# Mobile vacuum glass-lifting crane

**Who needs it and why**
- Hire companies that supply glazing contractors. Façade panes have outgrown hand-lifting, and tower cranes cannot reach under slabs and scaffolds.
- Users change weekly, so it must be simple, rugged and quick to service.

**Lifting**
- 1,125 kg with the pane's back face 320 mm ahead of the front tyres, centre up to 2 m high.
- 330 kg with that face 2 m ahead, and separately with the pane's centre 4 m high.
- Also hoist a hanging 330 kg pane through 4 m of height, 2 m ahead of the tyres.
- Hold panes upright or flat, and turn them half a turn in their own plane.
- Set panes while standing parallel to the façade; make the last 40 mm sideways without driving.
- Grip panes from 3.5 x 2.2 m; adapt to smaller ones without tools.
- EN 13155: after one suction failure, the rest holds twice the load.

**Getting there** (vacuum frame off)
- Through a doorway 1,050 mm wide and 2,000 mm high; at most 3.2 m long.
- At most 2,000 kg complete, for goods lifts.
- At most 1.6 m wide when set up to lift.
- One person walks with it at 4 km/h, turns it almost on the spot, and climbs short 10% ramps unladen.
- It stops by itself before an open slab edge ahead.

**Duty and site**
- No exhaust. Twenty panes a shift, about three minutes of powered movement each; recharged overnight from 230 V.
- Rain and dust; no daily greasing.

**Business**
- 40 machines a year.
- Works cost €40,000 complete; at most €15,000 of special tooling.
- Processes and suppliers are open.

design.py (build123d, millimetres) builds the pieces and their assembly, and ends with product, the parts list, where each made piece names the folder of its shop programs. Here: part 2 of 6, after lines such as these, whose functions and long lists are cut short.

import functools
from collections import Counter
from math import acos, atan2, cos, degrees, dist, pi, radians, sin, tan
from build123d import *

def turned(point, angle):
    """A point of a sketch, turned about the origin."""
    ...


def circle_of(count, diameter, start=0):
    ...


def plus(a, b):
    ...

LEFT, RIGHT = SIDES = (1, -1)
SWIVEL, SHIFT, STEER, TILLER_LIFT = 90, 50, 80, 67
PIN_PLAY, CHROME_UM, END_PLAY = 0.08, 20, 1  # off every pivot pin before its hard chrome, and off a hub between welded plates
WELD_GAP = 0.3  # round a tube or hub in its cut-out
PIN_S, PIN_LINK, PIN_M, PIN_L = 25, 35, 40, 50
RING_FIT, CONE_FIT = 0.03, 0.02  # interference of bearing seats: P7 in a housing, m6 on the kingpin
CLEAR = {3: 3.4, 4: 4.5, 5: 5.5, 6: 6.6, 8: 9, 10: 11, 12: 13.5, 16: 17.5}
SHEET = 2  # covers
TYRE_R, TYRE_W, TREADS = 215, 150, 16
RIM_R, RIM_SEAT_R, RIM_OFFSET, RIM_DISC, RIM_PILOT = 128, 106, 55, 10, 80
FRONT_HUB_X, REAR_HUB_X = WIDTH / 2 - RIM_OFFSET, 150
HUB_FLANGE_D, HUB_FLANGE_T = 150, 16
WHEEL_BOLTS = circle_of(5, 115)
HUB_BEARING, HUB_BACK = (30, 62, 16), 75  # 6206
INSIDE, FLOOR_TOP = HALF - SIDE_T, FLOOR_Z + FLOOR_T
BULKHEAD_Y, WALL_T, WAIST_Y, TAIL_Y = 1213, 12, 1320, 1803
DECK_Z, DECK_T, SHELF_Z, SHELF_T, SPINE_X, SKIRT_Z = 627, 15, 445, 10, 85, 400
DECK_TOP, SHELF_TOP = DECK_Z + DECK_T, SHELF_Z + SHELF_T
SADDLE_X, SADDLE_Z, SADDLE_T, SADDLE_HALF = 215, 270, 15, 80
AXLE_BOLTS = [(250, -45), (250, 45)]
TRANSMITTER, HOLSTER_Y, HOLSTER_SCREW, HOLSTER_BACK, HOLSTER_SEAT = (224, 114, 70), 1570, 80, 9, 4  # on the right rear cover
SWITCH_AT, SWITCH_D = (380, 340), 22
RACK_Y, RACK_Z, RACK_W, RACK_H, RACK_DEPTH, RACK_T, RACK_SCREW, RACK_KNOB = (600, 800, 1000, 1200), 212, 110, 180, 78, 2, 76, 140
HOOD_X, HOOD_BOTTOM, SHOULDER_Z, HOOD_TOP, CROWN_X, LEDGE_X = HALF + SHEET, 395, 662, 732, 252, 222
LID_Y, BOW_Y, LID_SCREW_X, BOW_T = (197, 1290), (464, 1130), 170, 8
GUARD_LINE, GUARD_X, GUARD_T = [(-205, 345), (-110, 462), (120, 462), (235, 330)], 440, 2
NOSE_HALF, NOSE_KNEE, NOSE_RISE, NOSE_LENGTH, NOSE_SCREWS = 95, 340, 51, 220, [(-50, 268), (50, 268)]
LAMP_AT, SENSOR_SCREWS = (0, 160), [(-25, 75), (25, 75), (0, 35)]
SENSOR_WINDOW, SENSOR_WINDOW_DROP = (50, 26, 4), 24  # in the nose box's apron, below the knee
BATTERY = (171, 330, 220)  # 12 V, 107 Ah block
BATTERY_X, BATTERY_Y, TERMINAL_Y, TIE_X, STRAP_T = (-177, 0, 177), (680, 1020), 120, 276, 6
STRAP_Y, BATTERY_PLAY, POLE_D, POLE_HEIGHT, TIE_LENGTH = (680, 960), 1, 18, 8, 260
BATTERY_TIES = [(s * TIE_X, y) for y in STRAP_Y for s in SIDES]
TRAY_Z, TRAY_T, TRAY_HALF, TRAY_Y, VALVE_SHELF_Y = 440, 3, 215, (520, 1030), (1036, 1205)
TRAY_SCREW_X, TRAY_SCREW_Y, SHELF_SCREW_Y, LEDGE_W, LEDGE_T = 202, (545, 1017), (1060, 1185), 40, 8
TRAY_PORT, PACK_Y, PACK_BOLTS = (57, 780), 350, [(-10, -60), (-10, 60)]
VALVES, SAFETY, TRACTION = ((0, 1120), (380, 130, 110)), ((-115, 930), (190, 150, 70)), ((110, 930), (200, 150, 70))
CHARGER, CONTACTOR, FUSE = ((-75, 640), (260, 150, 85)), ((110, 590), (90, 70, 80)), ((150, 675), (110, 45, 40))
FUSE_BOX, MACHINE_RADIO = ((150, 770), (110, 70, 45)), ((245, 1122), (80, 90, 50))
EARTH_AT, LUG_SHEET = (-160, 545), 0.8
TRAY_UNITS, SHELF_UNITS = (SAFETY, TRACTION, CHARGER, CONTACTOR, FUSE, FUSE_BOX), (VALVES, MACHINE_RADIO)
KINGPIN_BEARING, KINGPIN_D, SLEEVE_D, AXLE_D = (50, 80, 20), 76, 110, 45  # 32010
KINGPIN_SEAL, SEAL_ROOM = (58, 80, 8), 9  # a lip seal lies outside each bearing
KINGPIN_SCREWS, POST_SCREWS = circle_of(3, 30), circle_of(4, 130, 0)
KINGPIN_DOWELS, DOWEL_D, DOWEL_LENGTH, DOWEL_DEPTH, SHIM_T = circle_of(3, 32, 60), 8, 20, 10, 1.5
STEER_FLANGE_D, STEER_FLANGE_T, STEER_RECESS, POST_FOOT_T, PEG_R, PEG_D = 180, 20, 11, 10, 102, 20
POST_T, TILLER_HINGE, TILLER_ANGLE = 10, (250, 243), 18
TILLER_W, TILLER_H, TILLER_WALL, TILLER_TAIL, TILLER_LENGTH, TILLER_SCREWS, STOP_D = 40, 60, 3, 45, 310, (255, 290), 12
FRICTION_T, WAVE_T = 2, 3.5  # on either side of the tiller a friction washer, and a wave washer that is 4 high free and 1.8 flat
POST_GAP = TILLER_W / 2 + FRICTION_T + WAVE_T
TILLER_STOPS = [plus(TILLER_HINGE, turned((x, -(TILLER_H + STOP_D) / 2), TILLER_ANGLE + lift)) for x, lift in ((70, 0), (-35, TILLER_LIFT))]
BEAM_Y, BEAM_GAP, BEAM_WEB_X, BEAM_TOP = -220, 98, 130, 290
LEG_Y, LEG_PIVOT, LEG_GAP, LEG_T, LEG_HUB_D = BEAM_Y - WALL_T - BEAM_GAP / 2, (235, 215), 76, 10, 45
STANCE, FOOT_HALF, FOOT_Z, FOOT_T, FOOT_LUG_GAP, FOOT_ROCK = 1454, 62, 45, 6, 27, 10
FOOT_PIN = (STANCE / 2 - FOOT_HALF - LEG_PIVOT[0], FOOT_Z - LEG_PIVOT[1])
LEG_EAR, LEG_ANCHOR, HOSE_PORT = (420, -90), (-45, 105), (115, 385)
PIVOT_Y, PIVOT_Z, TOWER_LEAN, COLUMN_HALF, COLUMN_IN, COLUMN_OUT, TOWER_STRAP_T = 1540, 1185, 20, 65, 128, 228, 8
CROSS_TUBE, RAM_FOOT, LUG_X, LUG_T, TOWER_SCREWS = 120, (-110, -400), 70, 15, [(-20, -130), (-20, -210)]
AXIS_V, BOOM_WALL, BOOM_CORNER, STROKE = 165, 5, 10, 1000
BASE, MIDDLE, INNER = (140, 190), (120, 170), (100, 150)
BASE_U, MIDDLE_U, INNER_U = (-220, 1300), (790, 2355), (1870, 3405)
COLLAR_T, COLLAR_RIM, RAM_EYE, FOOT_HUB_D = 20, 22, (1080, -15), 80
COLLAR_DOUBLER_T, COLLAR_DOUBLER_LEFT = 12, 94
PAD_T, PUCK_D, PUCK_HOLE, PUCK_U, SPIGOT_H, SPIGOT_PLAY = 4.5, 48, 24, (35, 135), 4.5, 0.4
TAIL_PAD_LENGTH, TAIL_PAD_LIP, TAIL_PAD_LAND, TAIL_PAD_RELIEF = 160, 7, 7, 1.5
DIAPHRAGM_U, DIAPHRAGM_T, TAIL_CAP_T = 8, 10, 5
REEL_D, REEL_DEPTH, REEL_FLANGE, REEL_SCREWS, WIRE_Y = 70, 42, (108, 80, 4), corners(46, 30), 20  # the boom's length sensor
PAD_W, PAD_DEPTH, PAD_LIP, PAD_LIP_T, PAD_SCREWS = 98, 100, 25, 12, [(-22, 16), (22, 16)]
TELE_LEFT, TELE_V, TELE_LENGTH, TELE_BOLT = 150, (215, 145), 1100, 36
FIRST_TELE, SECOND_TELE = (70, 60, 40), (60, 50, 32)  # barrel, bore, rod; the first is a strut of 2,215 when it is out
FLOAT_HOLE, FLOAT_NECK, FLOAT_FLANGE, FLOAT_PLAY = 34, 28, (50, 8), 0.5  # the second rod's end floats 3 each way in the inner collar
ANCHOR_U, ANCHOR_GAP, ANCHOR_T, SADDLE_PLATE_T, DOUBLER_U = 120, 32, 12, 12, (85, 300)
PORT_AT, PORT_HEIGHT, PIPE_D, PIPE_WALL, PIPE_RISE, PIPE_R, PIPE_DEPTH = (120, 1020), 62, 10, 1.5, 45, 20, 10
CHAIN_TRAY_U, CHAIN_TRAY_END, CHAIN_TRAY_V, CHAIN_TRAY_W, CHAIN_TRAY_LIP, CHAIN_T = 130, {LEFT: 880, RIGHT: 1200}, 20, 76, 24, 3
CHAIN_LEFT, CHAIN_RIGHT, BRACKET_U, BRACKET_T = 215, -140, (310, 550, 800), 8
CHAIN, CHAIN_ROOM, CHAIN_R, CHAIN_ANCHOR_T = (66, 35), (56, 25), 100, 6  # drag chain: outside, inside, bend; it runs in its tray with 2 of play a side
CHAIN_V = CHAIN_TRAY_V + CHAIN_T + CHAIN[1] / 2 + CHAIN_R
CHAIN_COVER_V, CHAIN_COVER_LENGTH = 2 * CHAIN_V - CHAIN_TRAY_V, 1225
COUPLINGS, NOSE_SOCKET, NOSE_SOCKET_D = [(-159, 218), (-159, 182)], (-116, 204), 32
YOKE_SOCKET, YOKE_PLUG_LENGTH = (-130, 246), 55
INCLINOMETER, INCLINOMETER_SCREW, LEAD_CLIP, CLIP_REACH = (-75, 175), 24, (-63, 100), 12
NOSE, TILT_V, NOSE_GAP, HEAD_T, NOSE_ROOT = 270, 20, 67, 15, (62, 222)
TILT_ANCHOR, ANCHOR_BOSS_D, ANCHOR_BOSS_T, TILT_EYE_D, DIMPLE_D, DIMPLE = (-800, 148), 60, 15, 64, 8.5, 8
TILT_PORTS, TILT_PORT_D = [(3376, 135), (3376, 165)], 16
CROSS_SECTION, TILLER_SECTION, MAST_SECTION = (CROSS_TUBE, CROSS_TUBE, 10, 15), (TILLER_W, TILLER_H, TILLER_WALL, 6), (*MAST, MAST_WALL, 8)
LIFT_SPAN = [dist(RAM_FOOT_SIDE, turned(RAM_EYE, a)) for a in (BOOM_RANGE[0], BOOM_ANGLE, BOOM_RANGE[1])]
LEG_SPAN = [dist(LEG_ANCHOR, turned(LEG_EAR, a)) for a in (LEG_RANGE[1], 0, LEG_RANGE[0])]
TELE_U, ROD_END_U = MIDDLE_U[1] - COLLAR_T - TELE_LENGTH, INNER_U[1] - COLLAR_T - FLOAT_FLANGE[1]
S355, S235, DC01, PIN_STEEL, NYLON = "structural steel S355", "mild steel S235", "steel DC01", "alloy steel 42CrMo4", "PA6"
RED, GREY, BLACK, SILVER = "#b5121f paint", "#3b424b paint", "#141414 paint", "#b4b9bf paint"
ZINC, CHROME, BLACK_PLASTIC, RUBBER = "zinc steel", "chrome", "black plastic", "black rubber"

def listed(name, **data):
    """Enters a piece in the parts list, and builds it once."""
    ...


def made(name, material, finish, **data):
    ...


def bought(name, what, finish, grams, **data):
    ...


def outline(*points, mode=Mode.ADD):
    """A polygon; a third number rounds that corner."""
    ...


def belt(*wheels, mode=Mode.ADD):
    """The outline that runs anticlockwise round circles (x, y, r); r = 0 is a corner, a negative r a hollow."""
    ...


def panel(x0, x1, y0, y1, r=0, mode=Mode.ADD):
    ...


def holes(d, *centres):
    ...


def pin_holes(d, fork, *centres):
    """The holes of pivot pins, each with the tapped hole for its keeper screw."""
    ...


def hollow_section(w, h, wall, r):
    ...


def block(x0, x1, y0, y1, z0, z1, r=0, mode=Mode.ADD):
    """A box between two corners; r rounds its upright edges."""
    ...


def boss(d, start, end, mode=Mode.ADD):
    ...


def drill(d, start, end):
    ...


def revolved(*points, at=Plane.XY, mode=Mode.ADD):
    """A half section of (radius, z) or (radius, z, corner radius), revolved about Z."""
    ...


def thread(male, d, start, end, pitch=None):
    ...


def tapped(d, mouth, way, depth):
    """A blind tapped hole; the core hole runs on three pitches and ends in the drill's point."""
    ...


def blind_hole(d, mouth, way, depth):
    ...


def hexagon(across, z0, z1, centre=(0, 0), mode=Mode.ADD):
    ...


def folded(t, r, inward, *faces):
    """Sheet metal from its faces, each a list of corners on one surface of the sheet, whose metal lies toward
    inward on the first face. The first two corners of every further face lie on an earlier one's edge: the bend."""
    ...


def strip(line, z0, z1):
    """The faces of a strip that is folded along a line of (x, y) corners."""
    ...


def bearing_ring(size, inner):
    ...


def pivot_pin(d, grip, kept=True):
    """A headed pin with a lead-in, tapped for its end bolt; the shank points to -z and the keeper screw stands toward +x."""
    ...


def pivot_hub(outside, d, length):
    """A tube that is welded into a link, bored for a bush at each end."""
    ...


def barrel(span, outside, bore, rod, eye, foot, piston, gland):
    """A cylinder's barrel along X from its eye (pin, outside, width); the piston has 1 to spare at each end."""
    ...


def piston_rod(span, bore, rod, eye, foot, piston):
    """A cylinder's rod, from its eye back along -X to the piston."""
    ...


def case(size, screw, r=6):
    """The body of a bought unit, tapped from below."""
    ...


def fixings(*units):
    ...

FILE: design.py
@made("Hood end", DC01, GREY)
def make_hood_end():
    with BuildPart() as part:
        with BuildSketch():
            outline((COLUMN_OUT + 3, DECK_TOP + 1), (HOOD_X, DECK_TOP + 1), (HOOD_X, SHOULDER_Z), (CROWN_X, HOOD_TOP), (COLUMN_OUT + 3, HOOD_TOP))
        extrude(amount=SHEET)
    return part.part


@made("Hood bow", S235, GREY)
def make_hood_bow():
    with BuildPart() as part:
        with BuildSketch():
            Rectangle(2 * LEDGE_X, 40)
            holes(8, (-LID_SCREW_X, 0), (LID_SCREW_X, 0))
        extrude(amount=BOW_T)
    return part.part


@made("Mudguard", DC01, GREY)
def make_mudguard():
    with BuildPart() as part:
        folded(GUARD_T, GUARD_T, (0, -1, 0), *strip(GUARD_LINE, 0, GUARD_X - HOOD_X))
    return part.part


@made("Deck lid", DC01, GREY)
def make_deck_lid():
    x, (front, back), notch = CROWN_X - 2, LID_Y, BOW_Y[1] + 35
    with BuildPart() as part:
        with BuildSketch():
            outline((-x, front, 3), (x, front, 3), (x, back, 3), (COLUMN_IN, back, 3), (COLUMN_IN, notch, 20), (-COLUMN_IN, notch, 20), (-COLUMN_IN, back, 3), (-x, back, 3))
            holes(CLEAR[8], *[(s * LID_SCREW_X, y) for s in SIDES for y in BOW_Y])
        extrude(amount=SHEET)
    return part.part


@bought("Lid latch", "flat wing-knob screw M8 x 10", BLACK_PLASTIC, 30)
def make_lid_latch():
    with BuildPart() as part:
        revolved((0, -10), (4, -10), (4, 0), (26, 0), (24, 6), (0, 6))
        block(-20, 20, -4, 4, 6, 14, 3)
        thread(True, 8, (0, 0, 0), (0, 0, -10))
    return part.part


@made("Nose box", DC01, GREY)
def make_nose_box():
    """Built with its sloping face on z = 0 and the knee on y = 0."""
    h, down = NOSE_HALF, lambda d: turned((-d, 0), 90 - NOSE_RISE)
    slope = [(-h, 0, 0), (h, 0, 0), (h, NOSE_LENGTH, 0), (-h, NOSE_LENGTH, 0)]
    apron = [(3 - h, 0, 0), (h - 3, 0, 0), (h - 25, *down(90)), (25 - h, *down(90))]
    wings = [[(s * h, 3, 0), (s * h, NOSE_LENGTH - 62, 0), (s * h, NOSE_LENGTH - 68, -14), (s * h, 55, -70), (s * h, 3, -22)] for s in SIDES]
    with BuildPart() as part:
        folded(SHEET, SHEET, (0, 0, -1), slope, apron, *wings)
        for d, (x, y) in [(6, LAMP_AT)] + [(5, p) for p in SENSOR_SCREWS]:
            drill(CLEAR[d], (x, y, 0), (x, y, -SHEET))
        for x, z in NOSE_SCREWS:
            drill(CLEAR[6], (x, *down(NOSE_KNEE - z)), (x, *plus(down(NOSE_KNEE - z), turned((0, -SHEET), 90 - NOSE_RISE))))
        with BuildSketch(Plane((0, *down(SENSOR_WINDOW_DROP)), x_dir=(1, 0, 0), z_dir=(0, *turned((0, -1), 90 - NOSE_RISE)))):
            RectangleRounded(*SENSOR_WINDOW)
        extrude(amount=SHEET, mode=Mode.SUBTRACT)
    return part.part


@bought("Warning lamp", "red LED warning lamp 24 V 3 W with M6 stud", "#d02030 plastic", 70)
def make_warning_lamp():
    with BuildPart() as part:
        revolved((0, -12), (3, -12), (3, 0), (28, 0), (28, 20, 14), (0, 20))
        thread(True, 6, (0, 0, 0), (0, 0, -12))
    return part.part


@bought("Edge sensor", "laser floor-edge sensor 24 V 2 W", BLACK_PLASTIC, 260)
def make_edge_sensor():  # its lower end looks along the slope, through the apron's window, at the floor ahead of the tyres
    with BuildPart() as part:
        block(-38, 38, 24, 90, -32, 0, 5)
        for x, y in SENSOR_SCREWS:
            tapped(5, (x, y, 0), (0, 0, -1), 10)
    return part.part


@made("Rack pocket", S235, ZINC)
def make_rack_pocket():
    h, z, low, high = RACK_W / 2, RACK_DEPTH, 40, RACK_H - 40
    faces = [[(-h, 0, z), (h, 0, z), (h, RACK_H, z), (-h, RACK_H, z)], [(-35, 0, z), (35, 0, z), (35, 0, z - 45), (-35, 0, z - 45)]]
    for s in SIDES:
        faces += [[(s * h, low, z), (s * h, high, z), (s * h, high, RACK_T), (s * h, low, RACK_T)],
                  [(s * h, low, RACK_T), (s * h, high, RACK_T), (s * (RACK_SCREW + 14), high, RACK_T), (s * (RACK_SCREW + 14), low, RACK_T)]]
    with BuildPart() as part:
        folded(RACK_T, RACK_T, (0, 0, -1), *faces)
        for s in SIDES:
            drill(CLEAR[8], (s * RACK_SCREW, RACK_H / 2, 0), (s * RACK_SCREW, RACK_H / 2, RACK_T))
        drill(CLEAR[8], (0, RACK_KNOB, z), (0, RACK_KNOB, z - RACK_T))
    return part.part


@bought("Rack nut", "weld nut M8, DIN 929", ZINC, 6, material="steel")
def make_rack_nut():
    with BuildPart() as part:
        hexagon(14, -6.5, 0)
        drill(8, (0, 0, 0), (0, 0, -6.5))
        thread(False, 8, (0, 0, 0), (0, 0, -6.5))
    return part.part


@bought("Rack knob", "round knob screw M8 x 20", BLACK_PLASTIC, 30)
def make_rack_knob():  # it clamps a stored arm in its pocket
    with BuildPart() as part:
        revolved((0, -20), (4, -20), (4, 0), (9, 0), (9, 10), (17, 13), (17, 24, 4), (0, 24))
        thread(True, 8, (0, 0, 0), (0, 0, -20))
    return part.part


# ---------------------------------------------------------------- Drive and wheels
TRANSAXLE = "transaxle: drive motor 24 V 2 kW, gearbox 50:1 with differential, speed sensor and spring-applied brake"
WHEEL = "solid rubber wheel 16 x 6-8 on a steel rim"


@bought("Transaxle", TRANSAXLE, BLACK, 56000)
def make_transaxle():
    end, pad = FRONT_HUB_X - HUB_FLANGE_T - 12, SADDLE_Z - TYRE_R
    with BuildPart() as part:
        boss(84, (-end, 0, 0), (end, 0, 0))
        with BuildSketch(Plane.YZ.offset(60)):
            belt((0, 0, 98), (60, 170, 90))
        extrude(amount=120)
        boss(165, (60, 60, 170), (-160, 60, 170))  # motor
        boss(130, (-160, 60, 170), (-200, 60, 170))  # brake
        for s in SIDES:
            block(s * AXLE_BOLTS[0][0] - 28, s * AXLE_BOLTS[0][0] + 28, -65, 65, 10, pad)
            drill(40.1, (s * end, 0, 0), (s * (end - 120), 0, 0))
            for x, y in AXLE_BOLTS:
                tapped(12, (s * x, y, pad), (0, 0, -1), 24)
    return part.part


@bought("Drive hub", TRANSAXLE, ZINC, 3800)
def make_drive_hub():
    r, pilot = HUB_FLANGE_D / 2, RIM_PILOT / 2 - 0.1
    with BuildPart() as part:
        revolved((0, -145), (20, -145), (20, -27.5), (40, -27.5), (40, -HUB_FLANGE_T), (r, -HUB_FLANGE_T), (r, 0), (pilot, 0), (pilot, 22), (pilot - 2, 24), (20, 24), (18, 34), (0, 34))
        for centre in circle_of(8, 58):  # the hub cap's bolts
            hexagon(10, 24, 28, centre)
        for x, y in WHEEL_BOLTS:
            drill(12, (x, y, 0), (x, y, -HUB_FLANGE_T))
            thread(False, 12, (x, y, 0), (x, y, -HUB_FLANGE_T))
    return part.part


@bought("Rim", WHEEL, SILVER, 6000)
def make_rim():
    out, back, seat = RIM_OFFSET - 4, RIM_OFFSET - TYRE_W + 4, RIM_SEAT_R
    with BuildPart() as part:
        revolved((RIM_PILOT / 2, 0), (seat - 5, 0), (seat - 5, back), (RIM_R, back), (RIM_R, back + 5), (seat, back + 5), (seat, out - 5), (RIM_R, out - 5), (RIM_R, out),
                 (seat - 5, out, 8), (seat - 9, RIM_DISC, 12), (RIM_PILOT / 2, RIM_DISC))
        for x, y in WHEEL_BOLTS:
            drill(CLEAR[12], (x, y, 0), (x, y, RIM_DISC))
    return part.part


@bought("Tyre", WHEEL, RUBBER, 15000, material="rubber NR")
def make_tyre():
    out, back = RIM_OFFSET, RIM_OFFSET - TYRE_W
    with BuildPart() as part:
        revolved((RIM_SEAT_R, back + 9), (RIM_R + 1, back + 9), (RIM_R + 14, back), (TYRE_R, back, 26), (TYRE_R, out, 26), (RIM_R + 14, out), (RIM_R + 1, out - 9), (RIM_SEAT_R, out - 9))
        for z, start in ((out, 0), (back, 180 / TREADS)):
            with Locations((0, 0, z)), PolarLocations(TYRE_R, TREADS, start + 90 / TREADS):
                Box(36, 20, 112, mode=Mode.SUBTRACT)
    return part.part


# ---------------------------------------------------------------- Steering
@bought("Kingpin bearing cone", "taper roller bearing 32010, 50 x 80 x 20", "steel", 210)
def make_kingpin_bearing_cone():
    return bearing_ring(KINGPIN_BEARING, True)


@bought("Kingpin bearing cup", "taper roller bearing 32010, 50 x 80 x 20", "steel", 170)
def make_kingpin_bearing_cup():
    return bearing_ring(KINGPIN_BEARING, False)


@bought("Kingpin seal", "radial shaft seal 58 x 80 x 8 with dust lip", RUBBER, 35, material="rubber NBR")
def make_kingpin_seal():  # it keeps the grease in, with which both bearings are packed for life
    bore, outside, width = KINGPIN_SEAL
    with BuildPart() as part:
        revolved((bore / 2 - 0.4, width - 3), (bore / 2 + 1, 0), (outside / 2, 0), (outside / 2, width), (outside / 2 - 2, width), (outside / 2 - 2, 2), (bore / 2 + 3, 2), (bore / 2 + 2, width - 1), (bore / 2 + 1, width - 1))
    return part.part


@bought("Hub bearing inner ring", "ball bearing 6206-2RS, 30 x 62 x 16", "steel", 70)
def make_hub_bearing_inner_ring():
    return bearing_ring(HUB_BEARING, True)


@bought("Hub bearing outer ring", "ball bearing 6206-2RS, 30 x 62 x 16", "steel", 130)
def make_hub_bearing_outer_ring():
    return bearing_ring(HUB_BEARING, False)


@made("Kingpin", S355, BLACK)
def make_kingpin():
    """The lower cone is pressed on; the upper one, which the shim sets, is a sliding fit."""
    r, slip, land = (KINGPIN_BEARING[0] + CONE_FIT) / 2, (KINGPIN_BEARING[0] - RING_FIT) / 2, KINGPIN_SEAL[0] / 2
    shoulder, top = SHELF_Z + SEAL_ROOM - TYRE_R, DECK_TOP - SEAL_ROOM - SHIM_T - TYRE_R
    with BuildPart() as part:
        revolved((0, -42), (KINGPIN_D / 2 - 2, -42), (KINGPIN_D / 2, -40), (KINGPIN_D / 2, 45), (land, 80), (land, shoulder), (r, shoulder), (r, shoulder + KINGPIN_BEARING[2]),
                 (slip, shoulder + KINGPIN_BEARING[2] + 2), (slip, top - 1), (slip - 0.5, top), (0, top))
        drill(AXLE_D + WELD_GAP, (-40, 0, 0), (40, 0, 0))
        for x, y in KINGPIN_SCREWS:
            tapped(10, (x, y, top), (0, 0, -1), 24)
        for x, y in KINGPIN_DOWELS:
            blind_hole(DOWEL_D, (x, y, top), (0, 0, -1), DOWEL_DEPTH)
    return part.part


@made("Kingpin shim", DC01, ZINC)
def make_kingpin_shim():  # its thickness sets the play of the two bearings
    with BuildPart() as part:
        with BuildSketch():
            Circle(KINGPIN_BEARING[0] / 2 - 0.5)
            holes(CLEAR[10], *KINGPIN_SCREWS)
            holes(DOWEL_D + 0.4, *KINGPIN_DOWELS)
        extrude(amount=SHIM_T)
    return part.part


@made("Rear axle", S355, BLACK)
def make_rear_axle():
    r, shoulder, end = HUB_BEARING[0] / 2, REAR_HUB_X - HUB_BACK, REAR_HUB_X + HUB_BEARING[2]
    half = [(AXLE_D / 2, shoulder - 15), (19, shoulder - 10), (19, shoulder), (r, shoulder), (r, end - 1), (r - 0.5, end), (0, end)]
    with BuildPart() as part:
        revolved(*half, *[(a, -z) for a, z in half[::-1]])
        for s in SIDES:
            tapped(10, (0, 0, s * end), (0, 0, -s), 25)
    return part.part


@made("Bearing spacer", S235, ZINC)
def make_bearing_spacer():
    length = HUB_BACK - HUB_BEARING[2]
    with BuildPart() as part:
        revolved((HUB_BEARING[0] / 2 + 0.25, 0), (19, 0), (19, length), (HUB_BEARING[0] / 2 + 0.25, length))
    return part.part


@made("Rear hub", S355, ZINC)
def make_rear_hub():
    seat, r, pilot, deep = (HUB_BEARING[1] - RING_FIT) / 2, HUB_FLANGE_D / 2, RIM_PILOT / 2 - 0.1, HUB_BEARING[2] - HUB_BACK
    with BuildPart() as part:
        revolved((seat + 0.5, -HUB_BACK), (42, -HUB_BACK), (42, -HUB_FLANGE_T), (r, -HUB_FLANGE_T), (r, 0), (pilot, 0), (pilot, 21), (pilot - 1, 22), (seat + 0.5, 22), (seat, 21.5),
                 (seat, 0), (seat - 4, 0), (seat - 4, deep), (seat, deep), (seat, 0.5 - HUB_BACK))
        for x, y in WHEEL_BOLTS:
            drill(12, (x, y, 0), (x, y, -HUB_FLANGE_T))
    return part.part


@made("Steering flange", S355, ZINC)
def make_steering_flange():
    r, t, land = STEER_FLANGE_D / 2, STEER_FLANGE_T, KINGPIN_SEAL[0] / 2
    with BuildPart() as part:
        revolved((0, -SEAL_ROOM), (land - 0.5, -SEAL_ROOM), (land, 1 - SEAL_ROOM), (land, 2), (r, 2), (r, t - 1), (r - 1, t), (26, t), (26, t - STEER_RECESS), (0, t - STEER_RECESS))
        for d, centres in ((CLEAR[10], KINGPIN_SCREWS), (DOWEL_D, KINGPIN_DOWELS), (10, POST_SCREWS)):
            for x, y in centres:
                drill(d, (x, y, -SEAL_ROOM), (x, y, t))
    return part.part


@made("Post foot", S355, GREY)
def make_post_foot():
    """Its rear sector meets the peg at full lock."""
    edge = [turned((r, PEG_D / 2), STEER - 90) for r in (60, 140)]
    with BuildPart() as part:
        with BuildSketch():
            Circle(PEG_R + 13)
            outline(edge[0], edge[1], (edge[1][0], -140), (-edge[1][0], -140), (-edge[1][0], edge[1][1]), (-edge[0][0], edge[0][1]), mode=Mode.SUBTRACT)
            Circle(STEER_FLANGE_D / 2 - 6)
            holes(CLEAR[10], *POST_SCREWS)
        extrude(amount=POST_FOOT_T)
    return part.part


@made("Post plate", S355, GREY)
def make_post_plate():
    y, z = TILLER_HINGE
    with BuildPart() as part:
        with BuildSketch():
            outline((-40, 0), (40, 0), (40, 125, 30), (110, z - 68, 30), (y + 98, z - 68, 10), (y + 98, z + 8, 10), (y + 40, z + 40, 10), (70, z + 25, 40), (-40, 165, 50))
            pin_holes(PIN_S, "tiller", TILLER_HINGE)
            holes(STOP_D + WELD_GAP, *TILLER_STOPS)
        extrude(amount=POST_T)
    return part.part


@made("Post web", S355, GREY)
def make_post_web():
    with BuildPart() as part:
        with BuildSketch():
            panel(-POST_GAP, POST_GAP, 0, 140)
        extrude(amount=6)
    return part.part


@made("Tiller stop", S355, GREY)
def make_tiller_stop():
    with BuildPart() as part:
        with BuildSketch():
            Circle(STOP_D / 2)
        extrude(amount=POST_GAP + POST_T - 3, both=True)  # short of the plates' faces, for a plug weld
    return part.part


@made("Tiller pin", PIN_STEEL, CHROME)
def make_tiller_pin():
    return pivot_pin(PIN_S, 2 * (POST_GAP + POST_T))


@bought("Friction washer", "friction washer 25 x 46 x 2 of brake lining", "#5a4a3a plastic", 5, material="phenolic laminate")
def make_friction_washer():
    with BuildPart() as part:
        revolved((PIN_S / 2 + 0.15, 0), (23, 0), (23, FRICTION_T), (PIN_S / 2 + 0.15, FRICTION_T))
    return part.part


@listed("Wave washer", bought="DIN137 M24")
def make_wave_washer():
    with BuildPart() as part:
        revolved((PIN_S / 2, 0), (22, 0), (22, WAVE_T), (PIN_S / 2, WAVE_T))
    return part.part


@made("Tiller arm", S355, GREY)
def make_tiller_arm():
    with BuildPart() as part:
        with BuildSketch(Plane.XY.offset(-TILLER_TAIL)):
            hollow_section(*TILLER_SECTION)
        extrude(amount=TILLER_TAIL + TILLER_LENGTH)
        drill(PIN_S, (-TILLER_W, 0, 0), (TILLER_W, 0, 0))
        for z in TILLER_SCREWS:
            drill(CLEAR[8], (0, 0, z), (TILLER_W, 0, z))
    return part.part


TILLER_HEAD = "tiller head 24 V with throttle wings, belly switch and two-channel stop button"


@bought("Tiller head", TILLER_HEAD, "#7d848f plastic", 1300)
def make_tiller_head():
    w, h = TILLER_W / 2 - TILLER_WALL, TILLER_H / 2 - TILLER_WALL
    with BuildPart() as part:
        for z, width, high, y in ((0, 56, 68, 0), (70, 120, 72, -8), (150, 170, 70, -32), (230, 120, 58, -66), (290, 80, 40, -100)):
            with BuildSketch(Plane.XY.offset(z)), Locations((0, y)):
                RectangleRounded(width, high, 14)
        loft()
        block(0.2 - w, w, 0.2 - h, h - 0.2, -75, 0, 4)
        for z in TILLER_SCREWS:
            tapped(8, (w, 0, z - TILLER_LENGTH), (-1, 0, 0), 18)
    return part.part


@bought("Tiller grip", TILLER_HEAD, BLACK_PLASTIC, 600)
def make_tiller_grip():
    slope = Plane((0, -52, 150), z_dir=(0, cos(radians(34)), sin(radians(34))), x_dir=(-1, 0, 0))
    with BuildPart() as part:
        with BuildLine(slope) as loop:
            FilletPolyline((-60, 0), (-155, 40), (-155, 205), (155, 205), (155, 40), (60, 0), radius=55)
        with BuildSketch(Plane(loop.line @ 0, z_dir=loop.line % 0)):
            Circle(16)
        sweep()
        add(make_tiller_head(), mode=Mode.SUBTRACT)
    return part.part


@bought("Tiller stop button", TILLER_HEAD, "#d02030 plastic", 40)
def make_tiller_stop_button():
    with BuildPart() as part:
        revolved((0, 0), (20, 0), (20, 20), (11, 20), (11, 28), (19, 28), (19, 40, 6), (0, 40), at=Plane((0, -10, 150), z_dir=(0, *turned((1, 0), 20))))
        add(make_tiller_head(), mode=Mode.SUBTRACT)
    return part.part


# ---------------------------------------------------------------- Stabilisers
LEG_CYLINDER = "stabiliser cylinder 63/32 x 185, 250 bar, holding 350 bar, with PTFE-lined eyes, valve pad and end-of-stroke switch"
LEG_VALVE_SCREWS, LEG_VALVE_Y = [(98, 19), (137, -19)], (42, 72)


@made("Leg plate", S355, GREY)
def make_leg_plate():
    with BuildPart() as part:
        with BuildSketch():
            belt((0, 0, 35), (18, -48, 35), (*FOOT_PIN, 30), (*LEG_EAR, 30), (335, -32, -48), (88, 22, -35))
            holes(LEG_HUB_D + WELD_GAP, (0, 0))
            pin_holes(PIN_S, "leg", FOOT_PIN, LEG_EAR)
        extrude(amount=LEG_T)
    return part.part


@made("Leg tie", S355, GREY)
def make_leg_tie():
    with BuildPart() as part:
        with BuildSketch():
            Rectangle(LEG_GAP, 140)
        extrude(amount=6)
    return part.part


@made("Leg hub", S355, GREY)
def make_leg_hub():
    return pivot_hub(LEG_HUB_D, PIN_S, BEAM_GAP - END_PLAY)


@made("Beam pin", PIN_STEEL, CHROME)
def make_beam_pin():
    return pivot_pin(PIN_S, BEAM_GAP + 2 * WALL_T)


@made("Leg pin", PIN_STEEL, CHROME)
def make_leg_pin():
    return pivot_pin(PIN_S, LEG_GAP + 2 * LEG_T)


@made("Foot pad", S235, RED)
def make_foot_pad():
    lip = turned((30, 0), 25)
    flat = FOOT_HALF - lip[0]
    with BuildPart() as part:
        folded(FOOT_T, 8, (0, 1, 0), *strip([(-FOOT_HALF, lip[1] - FOOT_Z), (-flat, -FOOT_Z), (flat, -FOOT_Z), (FOOT_HALF, lip[1] - FOOT_Z)], -58, 58))
    return part.part


@made("Foot lug", S355, RED)
def make_foot_lug():
    with BuildPart() as part:
        with BuildSketch():
            belt((0, 0, 24), (-30, FOOT_T - FOOT_Z, 0), (30, FOOT_T - FOOT_Z, 0))
            holes(PIN_S, (0, 0))
        extrude(amount=LEG_T)
    return part.part


@bought("Leg barrel", LEG_CYLINDER, BLACK, 3400)
def make_leg_barrel():
    with BuildPart() as part:
        end = barrel(LEG_SPAN, 73, 63, 32, (PIN_S, 45, BEAM_GAP - 1), 38, 32, 35)
        boss(20, (end - 40, 33, 0), (end - 40, 68, 0))
        block(85, 150, 32, LEG_VALVE_Y[0], -26, 26)
        for x, z in LEG_VALVE_SCREWS:
            drill(6, (x, LEG_VALVE_Y[0], z), (x, 31, z))
            thread(False, 6, (x, LEG_VALVE_Y[0], z), (x, 31, z))
    return part.part


@bought("Leg valve", "flanged double pilot-operated check valve with pressure switch, 350 bar", ZINC, 800)
def make_leg_valve():
    with BuildPart() as part:
        block(85, 150, *LEG_VALVE_Y, -26, 26, 3)
        boss(24, (70, sum(LEG_VALVE_Y) / 2, 0), (170, sum(LEG_VALVE_Y) / 2, 0))
        for x, z in LEG_VALVE_SCREWS:
            drill(CLEAR[6], *[(x, y, z) for y in LEG_VALVE_Y])
    return part.part


@bought("Leg rod", LEG_CYLINDER, CHROME, 2000)
def make_leg_rod():
    with BuildPart() as part:
        piston_rod(LEG_SPAN, 63, 32, (PIN_S, 45, LEG_GAP - 1), 38, 32)
    return part.part


# ---------------------------------------------------------------- Supply, hydraulics and controls
@bought("Battery", "sealed lead-acid battery 12 V 107 Ah with insulating pole caps", "#55595e plastic", 32000)
def make_battery():
    w, l, h = BATTERY
    with BuildPart() as part:
        block(-w / 2, w / 2, -l / 2, l / 2, 0, h, 6)
        for s in SIDES:
            boss(POLE_D, (0, s * TERMINAL_Y, h), (0, s * TERMINAL_Y, h + POLE_HEIGHT))
    return part.part


@made("Battery frame", S355, RED)
def make_battery_frame():
    with BuildPart() as part:
        with BuildSketch():
            panel(6 - INSIDE, INSIDE - 6, BATTERY_Y[0] - BATTERY[1] / 2 - 10, BATTERY_Y[1] + BATTERY[1] / 2 + 10, 5)
            with Locations(*[(x, y) for x in BATTERY_X for y in BATTERY_Y]):
                RectangleRounded(BATTERY[0] + BATTERY_PLAY, BATTERY[1] + BATTERY_PLAY, 5, mode=Mode.SUBTRACT)
            holes(CLEAR[8], *BATTERY_TIES)
        extrude(amount=4)
    return part.part


@made("Battery strap", S235, ZINC)
def make_battery_strap():
    with BuildPart() as part:
        with BuildSketch():
            RectangleRounded(2 * INSIDE - 4, 40, 5)
            holes(CLEAR[8], (-TIE_X, 0), (TIE_X, 0))
        extrude(amount=STRAP_T)
    return part.part


@listed("Battery tie", bought=f"ROD M8x{TIE_LENGTH}")
def make_battery_tie():
    with BuildPart() as part:
        boss(8, (0, 0, 0), (0, 0, -TIE_LENGTH))
    return part.part


@made("Equipment tray", S235, ZINC)
def make_equipment_tray():
    with BuildPart() as part:
        with BuildSketch():
            panel(-TRAY_HALF, TRAY_HALF, *TRAY_Y, 8)
            holes(CLEAR[6], *[(s * TRAY_SCREW_X, y) for s in SIDES for y in TRAY_SCREW_Y], *fixings(*TRAY_UNITS), EARTH_AT)
            with Locations(TRAY_PORT):
                SlotOverall(110, 50, 90, mode=Mode.SUBTRACT)
        extrude(amount=TRAY_T)
    return part.part


@made("Valve shelf", S235, ZINC)
def make_valve_shelf():
    with BuildPart() as part:
        with BuildSketch():
            panel(2 - INSIDE, INSIDE - 2, *VALVE_SHELF_Y, 8)
            holes(CLEAR[6], *[(s * TRAY_SCREW_X, y) for s in SIDES for y in SHELF_SCREW_Y], *fixings(*SHELF_UNITS))
        extrude(amount=TRAY_T)
    return part.part


@bought("Power pack", "hydraulic power pack 24 V 3 kW, gear pump 6 l/min at 250 bar, 10 l tank with filter and relief valve", BLACK, 29000)
def make_power_pack():
    with BuildPart() as part:
        block(-50, 30, -80, 80, 0, 190, 6)
        boss(130, (-50, 0, 105), (-245, 0, 105))
        block(30, 235, -105, 105, 5, 235, 20)
        boss(44, (170, 0, 235), (170, 0, 265))
        block(-170, -100, -30, 30, 160, 215, 5)  # starter relay
        for x, y in PACK_BOLTS:
            tapped(10, (x, y, 0), (0, 0, 1), 22)
    return part.part


@bought("Valve bank", "proportional valve bank, 8 sections with port relief valves, 250 bar, coils 24 V 1.2 A", "steel", 14000)
def make_valve_bank():
    with BuildPart() as part:
        case(VALVES[1], 6, 3)
        with Locations((0, -30, VALVES[1][2] + 30)), GridLocations(42, 0, 8, 1):
            Cylinder(17, 60)
    return part.part


@bought("Safety controller", "two-channel safety controller 24 V with CAN, 24 valve drivers of 2 A and load limiter", "aluminium", 1800)
def make_safety_controller():
    with BuildPart() as part:
        case(SAFETY[1], 6, 10)
    return part.part


@bought("Traction controller", "traction controller 24 V 250 A with brake output", BLACK_PLASTIC, 1900)
def make_traction_controller():
    with BuildPart() as part:
        case(TRACTION[1], 6, 10)
    return part.part


@bought("Charger", "battery charger 100-230 V in, 24 V 30 A out", "aluminium", 4200)
def make_charger():
    with BuildPart() as part:
        case(CHARGER[1], 6)
        with Locations((0, 0, CHARGER[1][2])), GridLocations(0, 16, 1, 8):
            Box(CHARGER[1][0] - 70, 9, 30, mode=Mode.SUBTRACT)
    return part.part


@bought("Contactor", "main contactor 24 V 300 A", BLACK_PLASTIC, 700)
def make_contactor():
    with BuildPart() as part:
        case(CONTACTOR[1], 6)
    return part.part


@bought("Main fuse", "fuse 300 A in a covered holder", BLACK_PLASTIC, 200)
def make_main_fuse():
    with BuildPart() as part:
        case(FUSE[1], 6)
    return part.part


@bought("Fuse box", "covered fuse box: winch 100 A behind a relay 24 V 120 A, charger 40 A, controls 20 A", BLACK_PLASTIC, 420)
def make_fuse_box():
    with BuildPart() as part:
        case(FUSE_BOX[1], 6)
    return part.part


@bought("Machine radio", "two-way radio 24 V 3 W with CAN and two stop relays", BLACK_PLASTIC, 400)
def make_machine_radio():
    with BuildPart() as part:
        case(MACHINE_RADIO[1], 6)
    return part.part

@bought("Transmitter holster", "wall holster for the radio transmitter, two holes for M8", BLACK_PLASTIC, 420)
def make_transmitter_holster():  # the transmitter drops in from above, with its paddles outward
    l, w, h = TRANSMITTER
    wall, front = 4, HOLSTER_BACK + h + 1
    with BuildPart() as part:
        block(-l / 2 - 1 - wall, l / 2 + 1 + wall, -w / 2 - wall, w / 4, 0, front + wall, 6)
        block(-l / 2 - 1, l / 2 + 1, -w / 2, w, HOLSTER_BACK, front, 2, Mode.SUBTRACT)
        block(11 - l / 2, l / 2 - 11, 12 - w / 2, w, HOLSTER_BACK, front + wall, 4, Mode.SUBTRACT)
        for x in (-HOLSTER_SCREW, HOLSTER_SCREW):
            drill(CLEAR[8], (x, 0, 0), (x, 0, HOLSTER_SEAT))
            drill(16, (x, 0, HOLSTER_SEAT), (x, 0, HOLSTER_BACK))
    return part.part


@bought("Transmitter", "radio transmitter with its own battery, eight paddles, load and vacuum display and two-channel stop button", "#f05a14 plastic", 1300)
def make_transmitter():  # it commands both the machine and the frame
    l, w, h = TRANSMITTER
    with BuildPart() as part:
        block(-l / 2, l / 2, -w / 2, w / 2, 0, h, 15)
        block(-50, 50, 8, 48, h - 2, h, 3, Mode.SUBTRACT)  # display
        with Locations((0, -25, h + 10)), GridLocations(25, 0, 8, 1):
            Box(20, 30, 20)
        revolved((0, 0), (9, 0), (9, 8), (16, 8), (16, 20, 5), (0, 20), at=Plane((82, 28, h)))
    return part.part


@bought("Earth lock washer", "serrated lock washer M6, DIN 6798 A", ZINC, 0.4)
def make_earth_lock_washer():
    with BuildPart() as part:
        revolved((3.2, 0), (5.5, 0), (5.5, LUG_SHEET), (3.2, LUG_SHEET))
    return part.part


@bought("Earth lug", "crimp ring terminal M6 for 2.5 mm2", "steel", 2, material="copper")
def make_earth_lug():
    with BuildPart() as part:
        with BuildSketch():
            belt((0, 0, 6), (-2, -18, 0), (2, -18, 0))
            holes(6.4, (0, 0))
        extrude(amount=LUG_SHEET)
        boss(5, (0, -10, 2.6), (0, -18, 2.6))
    return part.part


def panel_device():
    revolved((0, -30), (SWITCH_D / 2, -30), (SWITCH_D / 2, 0), (24, 0), (24, 12), (0, 12))
    thread(True, SWITCH_D, (0, 0, 0), (0, 0, -30), 1.5)


@bought("Main switch", "battery isolating switch 24 V 300 A, M22 x 1.5", BLACK_PLASTIC, 180)
def make_main_switch():
    with BuildPart() as part:
        panel_device()
        block(-22, 22, -5, 5, 12, 32, 4)
    return part.part


@bought("Charge inlet", "mains inlet 230 V 10 A with sprung cap, IP67, M22 x 1.5", "#23408e plastic", 90)
def make_charge_inlet():
    with BuildPart() as part:
        panel_device()
        boss(40, (0, 0, 12), (0, 0, 24))
    return part.part


# ---------------------------------------------------------------- Lift ram
LIFT_CYLINDER = "lift cylinder 90/50 x 535, 250 bar, with PTFE-lined eyes, counterbalance valve and pressure sensor"


@bought("Lift barrel", LIFT_CYLINDER, BLACK, 17000)
def make_lift_barrel():
    with BuildPart() as part:
        end = barrel(LIFT_SPAN, 104, 90, 50, (PIN_M, 76, 2 * LUG_X - 1), 60, 45, 60)
        boss(24, (end - 70, 48, 0), (end - 70, 80, 0))
        block(90, 160, 47, 92, -30, 30, 3)
    return part.part


@bought("Lift rod", LIFT_CYLINDER, CHROME, 13000)
def make_lift_rod():
    with BuildPart() as part:
        piston_rod(LIFT_SPAN, 90, 50, (PIN_M, 72, 2 * LUG_X - 1), 60, 45)
    return part.part


@made("Ram pin", PIN_STEEL, CHROME)
def make_ram_pin():
    return pivot_pin(PIN_M, 2 * (LUG_X + LUG_T))


@made("Boom pin", PIN_STEEL, CHROME)
def make_boom_pin():
    return pivot_pin(PIN_L, 2 * COLUMN_OUT)


# ---------------------------------------------------------------- Boom; tubes and collars have x to the left and z along the boom
def puck_seats(size):
    """Point and outward way of the wear pucks under and beside a section's tail; the side ones stand by the corners."""
    w, h = size[0] / 2, size[1] / 2
    corner = h - BOOM_CORNER - PUCK_D / 2
    return [((0, -h, PUCK_U[0]), (0, -1, 0))] + [((s * w, y, PUCK_U[0]), (s, 0, 0)) for s in SIDES for y in (-corner, corner)]


def pad_seats(size):
    """Turn and distance from the axis of the four wear pads in a section's mouth."""
    return [(angle, size[angle % 180 == 0] / 2 - BOOM_WALL) for angle in (0, 90, 180, 270)]


def boom_tube(size, ends, pucks):
    with BuildSketch() as section:
        hollow_section(*size, BOOM_WALL, BOOM_CORNER)
    extrude(section.sketch, amount=ends[1] - ends[0])
    for point, way in puck_seats(size) + [((0, size[1] / 2, z), (0, 1, 0)) for z in PUCK_U] if pucks else []:
        drill(PUCK_HOLE, point, Vector(point) - Vector(way) * BOOM_WALL)


def collar_opening(size, pads=True):
    RectangleRounded(size[0] + WELD_GAP, size[1] + WELD_GAP, BOOM_CORNER, mode=Mode.SUBTRACT)
    if pads:
        holes(6, *[turned((x, wall + y), angle) for angle, wall in pad_seats(size) for x, y in PAD_SCREWS])


@made("Base tube", S355, RED)
def make_base_tube():
    with BuildPart() as part:
        boom_tube(BASE, BASE_U, False)
    return part.part


@made("Middle tube", S355, RED)
def make_middle_tube():
    with BuildPart() as part:
        boom_tube(MIDDLE, MIDDLE_U, True)
    return part.part


@made("Inner tube", S355, RED)
def make_inner_tube():
    y, z = TILT_V + TILT_ANCHOR[1] - AXIS_V, INNER_U[1] + NOSE + TILT_ANCHOR[0] - INNER_U[0]
    with BuildPart() as part:
        boom_tube(INNER, INNER_U, True)
        drill(ANCHOR_BOSS_D + WELD_GAP, (-INNER[0], y, z), (INNER[0], y, z))
        drill(14, (0, y, z + 6), (0, -INNER[1], z + 6))  # lets a key reach the anchor pin's set screw
        for u, v in TILT_PORTS:  # hose ways
            drill(TILT_PORT_D, *[(x, v - AXIS_V, u - INNER_U[0]) for x in (0, -INNER[0])])
    return part.part


def diaphragm(size, hole, at):
    """Welded into a section's tail, it keeps the walls flat under the pucks."""
    with BuildPart() as part:
        with BuildSketch():
            RectangleRounded(size[0] - 2 * BOOM_WALL - WELD_GAP, size[1] - 2 * BOOM_WALL - WELD_GAP, BOOM_CORNER - BOOM_WALL + 1)
            holes(hole, at)
        extrude(amount=DIAPHRAGM_T)
    return part.part


@made("Middle diaphragm", S355, RED)
def make_middle_diaphragm():  # it passes over the length sensor
    return diaphragm(MIDDLE, REEL_D + 14, (0, 0))


@made("Inner diaphragm", S355, RED)
def make_inner_diaphragm():  # the length sensor's wire is clipped into its hole
    return diaphragm(INNER, DIAPHRAGM_T, (0, WIRE_Y + DIAPHRAGM_T / 2))


@made("Base collar", S355, RED)
def make_base_collar():
    with BuildPart() as part:
        with BuildSketch():
            RectangleRounded(BASE[0] + 2 * COLLAR_RIM, BASE[1] + 2 * COLLAR_RIM, 30)
            collar_opening(BASE)
        extrude(amount=COLLAR_T)
    return part.part


@made("Middle collar", S355, RED)
def make_middle_collar():
    w, h, ear = MIDDLE[0] / 2 + COLLAR_RIM, MIDDLE[1] / 2 + COLLAR_RIM, TELE_LEFT + 58
    with BuildPart() as part:
        with BuildSketch():
            outline((-w, -h, 30), (w, -h, 30), (ear, TELE_V[1] - AXIS_V - 36, 20), (ear, TELE_V[0] - AXIS_V + 36, 20), (w, h, 30), (-w, h, 30))
            collar_opening(MIDDLE)
            holes(CLEAR[12], *[(TELE_LEFT + s * TELE_BOLT, v - AXIS_V) for s in SIDES for v in TELE_V])
            holes(SECOND_TELE[2] + 4, (TELE_LEFT, TELE_V[1] - AXIS_V))
        extrude(amount=COLLAR_T)
    return part.part


@made("Collar doubler", S355, RED)
def make_collar_doubler():  # welded at both rims behind the middle collar, it takes the twist of the cylinders' ear off the tube's wall
    w, h = MIDDLE[0] / 2 + COLLAR_RIM, MIDDLE[1] / 2 + COLLAR_RIM
    with BuildPart() as part:
        with BuildSketch():
            panel(-w, COLLAR_DOUBLER_LEFT, -h, h, 30)
            collar_opening(MIDDLE, pads=False)
        extrude(amount=COLLAR_DOUBLER_T)
    return part.part


@made("Inner collar", S355, RED)
def make_inner_collar():
    w, h, rod, wing = NOSE_GAP + HEAD_T + 5, INNER[1] / 2 + 15, TELE_V[1] - AXIS_V, CHAIN_RIGHT - CHAIN_TRAY_W / 2 - 4
    top = CHAIN_COVER_V - AXIS_V + 4
    with BuildPart() as part:
        with BuildSketch():
            outline((-w, -h, 10), (w, -h, 10), (TELE_LEFT + 30, rod - 28, 20), (TELE_LEFT + 30, rod + 28, 20), (w, h, 10), (-w, h), (-w - 11, top), (wing, top, 6), (wing, -8, 15), (-w, -25))
            collar_opening(INNER, pads=False)
            holes(FLOAT_HOLE, (TELE_LEFT, rod))
            holes(SWITCH_D, *[(x, v - AXIS_V) for x, v in (*COUPLINGS, YOKE_SOCKET)])
            holes(NOSE_SOCKET_D, (NOSE_SOCKET[0], NOSE_SOCKET[1] - AXIS_V))
        extrude(amount=COLLAR_T)
    return part.part


@made("Tail cap", S235, RED)
def make_tail_cap():
    with BuildPart() as part:
        with BuildSketch():
            RectangleRounded(BASE[0] - 4, BASE[1] - 4, BOOM_CORNER - 2)
            holes(12, (0, 20 - BASE[1] / 2))  # drain
            holes(REEL_D + 1, (0, 0))
            holes(5, *REEL_SCREWS)
        extrude(amount=TAIL_CAP_T)
    return part.part


@bought("Length sensor", "two-channel draw-wire length sensor, 2.4 m, CAN 24 V 1 W, with flange for four M5", "aluminium", 600)
def make_length_sensor():  # its wire runs inside the boom to the inner section
    l, w, t = REEL_FLANGE
    with BuildPart() as part:
        block(-l / 2, l / 2, -w / 2, w / 2, -t, 0, 8)
        revolved((0, -t - 9), (REEL_D / 2, -t - 9, 3), (REEL_D / 2, REEL_DEPTH, 3), (0, REEL_DEPTH))
        for x, y in REEL_SCREWS:
            drill(CLEAR[5], (x, y, 0), (x, y, -t))
    return part.part


@made("Boom cheek", S355, RED)
def make_boom_cheek():
    with BuildPart() as part:
        with BuildSketch():
            belt((0, 0, 62), (70, AXIS_V - 60, 10), (55, AXIS_V + 55, 10), (-120, AXIS_V + 55, 10), (-135, AXIS_V - 60, 10))
            holes(FOOT_HUB_D + WELD_GAP, (0, 0))
            holes(5, *[plus(INCLINOMETER, (s * INCLINOMETER_SCREW, 0)) for s in SIDES], LEAD_CLIP)
        extrude(amount=LUG_T)
    return part.part


@made("Boom hub", S355, RED)
def make_boom_hub():
    return pivot_hub(FOOT_HUB_D, PIN_L, 2 * COLUMN_IN - END_PLAY)


@made("Ram head lug", S355, RED)
def make_ram_head_lug():
    with BuildPart() as part:
        with BuildSketch():
            belt((0, 0, 44), (105, 105, 10), (105, 140, 10), (-170, 140, 10), (-170, 105, 10))
            pin_holes(PIN_M, "ram head", (0, 0))
        extrude(amount=LUG_T)
    return part.part


@made("Lifting eye", S355, RED)
def make_lifting_eye():
    with BuildPart() as part:
        with BuildSketch():
            belt((0, 34, 36), (-30, 0, 0), (30, 0, 0))
            holes(44, (0, 36))
        extrude(amount=10)
    return part.part


@made("Anchor doubler", S355, RED)
def make_anchor_doubler():
    """As wide as the tube's flat, it takes the telescope's thrust to the corners."""
    flat = BASE[1] / 2 - BOOM_CORNER
    with BuildPart() as part:
        with BuildSketch():
            panel(*DOUBLER_U, AXIS_V - flat, AXIS_V + flat, 15)
        extrude(amount=ANCHOR_T)
    return part.part


@made("Anchor lug", S355, RED)
def make_anchor_lug():
    reach = TELE_LEFT - BASE[0] / 2 - ANCHOR_T
    with BuildPart() as part:
        with BuildSketch():
            belt((0, 0, 26), (-30, -reach, 0), (130, -reach, 0), (130, 8 - reach, 0))
            pin_holes(PIN_S, "anchor", (0, 0))
        extrude(amount=ANCHOR_T)
    return part.part


@made("Anchor pin", PIN_STEEL, CHROME)
def make_anchor_pin():
    return pivot_pin(PIN_S, ANCHOR_GAP + 2 * ANCHOR_T)


def chain_channel(length):
    h = CHAIN_TRAY_W / 2
    with BuildPart() as part:
        folded(CHAIN_T, CHAIN_T, (1, 0, 0), *strip([(-h, CHAIN_TRAY_LIP), (-h, 0), (h, 0), (h, CHAIN_TRAY_LIP)], 0, length))
    return part.part


@made("Chain tray", S235, RED)
def make_chain_tray():
    return chain_channel(CHAIN_TRAY_END[RIGHT] - CHAIN_TRAY_U)


@made("Short chain tray", S235, RED)
def make_short_chain_tray():
    return chain_channel(CHAIN_TRAY_END[LEFT] - CHAIN_TRAY_U)


@made("Chain cover", S235, RED)
def make_chain_cover():
    return chain_channel(CHAIN_COVER_LENGTH)


@made("Chain anchor", S355, RED)
def make_chain_anchor():
    """It stands in a tray or hangs in the cover; the chain ends on it, and the hoses are tied in its opening."""
    w, room = CHAIN_TRAY_W / 2 - CHAIN_T, CHAIN_ROOM[0] / 2
    high = (CHAIN[1] + CHAIN_ROOM[1]) / 2
    with BuildPart() as part:
        with BuildSketch():
            outline((-w, 0, CHAIN_T + 0.5), (-room, 0), (-room, high, 3), (room, high, 3), (room, 0), (w, 0, CHAIN_T + 0.5), (w, high + 10, 5), (-w, high + 10, 5))
        extrude(amount=CHAIN_ANCHOR_T)
    return part.part


@bought("Drag chain", "plastic drag chain 66 x 35, 56 x 25 inside, bend 100, self-supporting over 1.2 m, with end brackets", BLACK_PLASTIC, 1500)
def make_drag_chain():
    """The rolling bend, open toward +x; the two straight runs, whose lengths change, are among the cables."""
    (w, h), (room_w, room_h), links = CHAIN, CHAIN_ROOM, 6
    with BuildPart() as part:
        with BuildSketch(Plane.XZ.rotated((0, 0, 90))), Locations((CHAIN_R, 0)):
            RectangleRounded(h, w, CHAIN_T)
            Rectangle(room_h, room_w, mode=Mode.SUBTRACT)
        revolve(axis=Axis.Z, revolution_arc=180)
        with PolarLocations(CHAIN_R, links, 90 + 90 / links, 180):
            Box(h + 6, 28, room_w - 4, mode=Mode.SUBTRACT)
    return part.part


def tray_bracket(reach):
    root, v = BASE[0] / 2, CHAIN_TRAY_V
    with BuildPart() as part:
        with BuildSketch():
            outline((root, v + 88), (root, v - 22, 15), (reach + CHAIN_TRAY_W / 2, v - 16), (reach + CHAIN_TRAY_W / 2, v), (root + 28, v), (root + 22, v + 88))
        extrude(amount=BRACKET_T)
    return part.part


@made("Left tray bracket", S355, RED)
def make_left_tray_bracket():
    return tray_bracket(CHAIN_LEFT)


@made("Right tray bracket", S355, RED)
def make_right_tray_bracket():
    return tray_bracket(-CHAIN_RIGHT)


@made("Wear puck", NYLON, "#e8e2d0 plastic")
def make_wear_puck():
    spigot, r = (PUCK_HOLE - SPIGOT_PLAY) / 2, PUCK_D / 2
    with BuildPart() as part:
        revolved((0, -SPIGOT_H), (spigot - 0.5, -SPIGOT_H), (spigot, 0.5 - SPIGOT_H), (spigot, 0), (r, 0), (r, PAD_T - 1), (r - 1, PAD_T), (0, PAD_T))
    return part.part


def tail_pad(size):
    """It wraps the top corners of a section's tail, and bears on two lands beside the webs of the tube round it; two spigots hold it."""
    w, r = size[0] / 2, BOOM_CORNER - BOOM_WALL
    edge = w + PAD_T
    land = edge - r - TAIL_PAD_LAND
    with BuildPart() as part:
        with BuildSketch(Plane.YZ):
            outline((-edge, -TAIL_PAD_LIP), (edge, -TAIL_PAD_LIP), (edge, PAD_T, r), (-edge, PAD_T, r))
            panel(-w, w, -size[1], 0, BOOM_CORNER, Mode.SUBTRACT)
            panel(-land, land, PAD_T - TAIL_PAD_RELIEF, PAD_T, mode=Mode.SUBTRACT)
        extrude(amount=TAIL_PAD_LENGTH / 2, both=True)
        with BuildSketch(), GridLocations(PUCK_U[1] - PUCK_U[0], 0, 2, 1):
            Circle((PUCK_HOLE - SPIGOT_PLAY) / 2)
        extrude(amount=-SPIGOT_H)
    return part.part


@made("Tail pad", NYLON, "#e8e2d0 plastic")
def make_tail_pad():  # at 50 kN, the most that the limiter allows, it brings 220 MPa into the base tube's corners
    return tail_pad(MIDDLE)


@made("Inner tail pad", NYLON, "#e8e2d0 plastic")
def make_inner_tail_pad():
    return tail_pad(INNER)


@made("Wear pad", NYLON, BLACK_PLASTIC)
def make_wear_pad():
    """The tongue lies between two sections, out to their corners; the lip is screwed to the collar."""
    with BuildPart() as part:
        with BuildSketch(Plane.YZ):
            outline((0, -PAD_DEPTH), (0, 0), (PAD_LIP, 0), (PAD_LIP, PAD_LIP_T), (-PAD_T, PAD_LIP_T), (-PAD_T, -PAD_DEPTH))
        extrude(amount=PAD_W / 2, both=True)
        for x, y in PAD_SCREWS:
            drill(CLEAR[6], (x, y, 0), (x, y, PAD_LIP_T))
    return part.part


@bought("Inclinometer", "two-axis CAN inclinometer 24 V 1 W, two channels, two holes for M5", BLACK_PLASTIC, 150)
def make_inclinometer():
    with BuildPart() as part:
        block(-31, 31, -20, 20, 0, 8, 5)
        block(-18, 18, -20, 20, 8, 22, 3)
        for s in SIDES:
            drill(CLEAR[5], (s * INCLINOMETER_SCREW, 0, 0), (s * INCLINOMETER_SCREW, 0, 8))
    return part.part


@bought("Lead clip", "cable clamp for 6 mm, hole for M5", BLACK_PLASTIC, 4)
def make_lead_clip():
    with BuildPart() as part:
        block(-CLIP_REACH - 6, 6, -6, 6, 0, 8, 2)
        block(-CLIP_REACH - 6, 6 - CLIP_REACH, -6, 6, 8, 16, 2)
        drill(CLEAR[5], (0, 0, 0), (0, 0, 8))
        drill(6, (-CLIP_REACH, -6, 11), (-CLIP_REACH, 6, 11))
    return part.part


FIRST_CYLINDER = "first telescope cylinder 60/40 x 1000, 250 bar, with PTFE-lined eye and holding valve"
SECOND_CYLINDER = "second telescope cylinder 50/32 x 1000, 250 bar, with holding valve"
TELE_PISTON, TELE_CAP, TELE_NECK = 40, 30, 52


def telescope_barrel(size):
    """Along z from its rear end, with the flange at the front and its ports toward +y."""
    boss(size[0], (0, 0, 0), (0, 0, TELE_LENGTH))
    boss(22, (0, 20, PORT_AT[1]), (0, PORT_HEIGHT, PORT_AT[1]))
    drill(PIPE_D, (0, PORT_HEIGHT - PIPE_DEPTH, PORT_AT[1]), (0, PORT_HEIGHT, PORT_AT[1]))


def telescope_flange(size):
    block(-50, 50, -size[0] / 2 - 2, size[0] / 2 + 2, TELE_LENGTH - 28, TELE_LENGTH, 8)
    drill(size[1], (0, 0, TELE_CAP), (0, 0, TELE_CAP + TELE_PISTON + STROKE))
    for s in SIDES:
        drill(12, (s * TELE_BOLT, 0, TELE_LENGTH), (s * TELE_BOLT, 0, TELE_LENGTH - 24))
        thread(False, 12, (s * TELE_BOLT, 0, TELE_LENGTH), (s * TELE_BOLT, 0, TELE_LENGTH - 24))


def holding_valve(size):
    with BuildPart() as part:
        block(-24, 24, size[0] / 2 - 6, PORT_HEIGHT, PORT_AT[0] - 85, PORT_AT[0] + 25, 3)
        drill(size[0], (0, 0, 0), (0, 0, TELE_LENGTH))
        boss(22, (0, 47, PORT_AT[0] - 112), (0, 47, PORT_AT[0] + 60))
        drill(PIPE_D, (0, PORT_HEIGHT - PIPE_DEPTH, PORT_AT[0]), (0, PORT_HEIGHT, PORT_AT[0]))
    return part.part


@bought("First barrel", FIRST_CYLINDER, BLACK, 11000)
def make_first_barrel():
    with BuildPart() as part:
        telescope_barrel(FIRST_TELE)
        telescope_flange(FIRST_TELE)
        boss(TELE_NECK, (0, 0, 0), (0, 0, -SADDLE_PLATE_T))
        drill(FIRST_TELE[2] + 0.2, (0, 0, -SADDLE_PLATE_T), (0, 0, TELE_CAP))
    return part.part


@bought("First valve", FIRST_CYLINDER, ZINC, 1100)
def make_first_valve():
    return holding_valve(FIRST_TELE)


@bought("First rod", FIRST_CYLINDER, CHROME, 12000)
def make_first_rod():
    """The shank of its eye passes between the anchor lugs."""
    piston, shank, (_, bore, rod) = TELE_U + TELE_CAP - ANCHOR_U, ANCHOR_GAP / 2 - 0.5, FIRST_TELE
    with BuildPart() as part:
        boss(46, (0, -shank, 0), (0, shank, 0))
        revolved((0, 15), (shank - 2, 15), (shank - 2, 24), (shank, 27), (shank, 75), (rod / 2, 90), (rod / 2, piston), (bore / 2 - 0.1, piston), (bore / 2 - 0.1, piston + TELE_PISTON), (0, piston + TELE_PISTON))
        drill(PIN_S, (0, -ANCHOR_GAP, 0), (0, ANCHOR_GAP, 0))
    return part.part


@bought("Second barrel", SECOND_CYLINDER, BLACK, 9000)
def make_second_barrel():
    with BuildPart() as part:
        telescope_barrel(SECOND_TELE)
        part.part = part.part.rotate(Axis.Z, -90)
        telescope_flange(SECOND_TELE)
        drill(SECOND_TELE[2] + 0.2, (0, 0, TELE_LENGTH), (0, 0, TELE_LENGTH - TELE_CAP))
        tapped(12, (0, 0, 0), (0, 0, 1), 20)
    return part.part


@bought("Second valve", SECOND_CYLINDER, ZINC, 1100)
def make_second_valve():
    return holding_valve(SECOND_TELE)


@bought("Second rod", SECOND_CYLINDER, CHROME, 7900)
def make_second_rod():
    piston, (_, bore, rod) = TELE_U + TELE_CAP + STROKE - ROD_END_U, SECOND_TELE
    with BuildPart() as part:
        boss(rod, (0, 0, 0), (0, 0, piston))
        boss(bore - 0.2, (0, 0, piston), (0, 0, piston + TELE_PISTON))
        tapped(16, (0, 0, 0), (0, 0, -1), 30)
    return part.part


@made("Rod sleeve", S355, ZINC)
def make_rod_sleeve():
    """The rod's bolt clamps two of them neck to neck, greased. They push and pull the collar but slide on it, so that the pads alone guide the boom."""
    (d, t), bore, neck = FLOAT_FLANGE, CLEAR[16] / 2, -(COLLAR_T + FLOAT_PLAY) / 2
    with BuildPart() as part:
        revolved((bore, neck), (FLOAT_NECK / 2 - 0.5, neck), (FLOAT_NECK / 2, neck + 0.5), (FLOAT_NECK / 2, 0), (d / 2, 0), (d / 2, t - 0.5), (d / 2 - 0.5, t), (bore, t))
    return part.part


@made("Barrel saddle", S355, RED)
def make_barrel_saddle():
    """Its arm takes the moving end of the left drag chain."""
    apart, x, y = TELE_V[0] - TELE_V[1], CHAIN_LEFT - TELE_LEFT, CHAIN_V + CHAIN_R - TELE_V[1]
    far, top = x + CHAIN[0] / 2 + 3, y + CHAIN[1] / 2 + 3
    with BuildPart() as part:
        with BuildSketch():
            outline((-22, -26, 15), (22, -26, 15), (far, y - 30, 10), (far, top, 5), (0, top), (0, apart + 12), (-38, apart + 12, 4), (-38, apart - 25))
            holes(CLEAR[12], (0, 0))
            with Locations((0, apart + 40)):
                SlotCenterToCenter(80, TELE_NECK + 0.4, 90, mode=Mode.SUBTRACT)
            with Locations((x, y)):
                RectangleRounded(*CHAIN_ROOM, 3, mode=Mode.SUBTRACT)
        extrude(amount=SADDLE_PLATE_T)
    return part.part
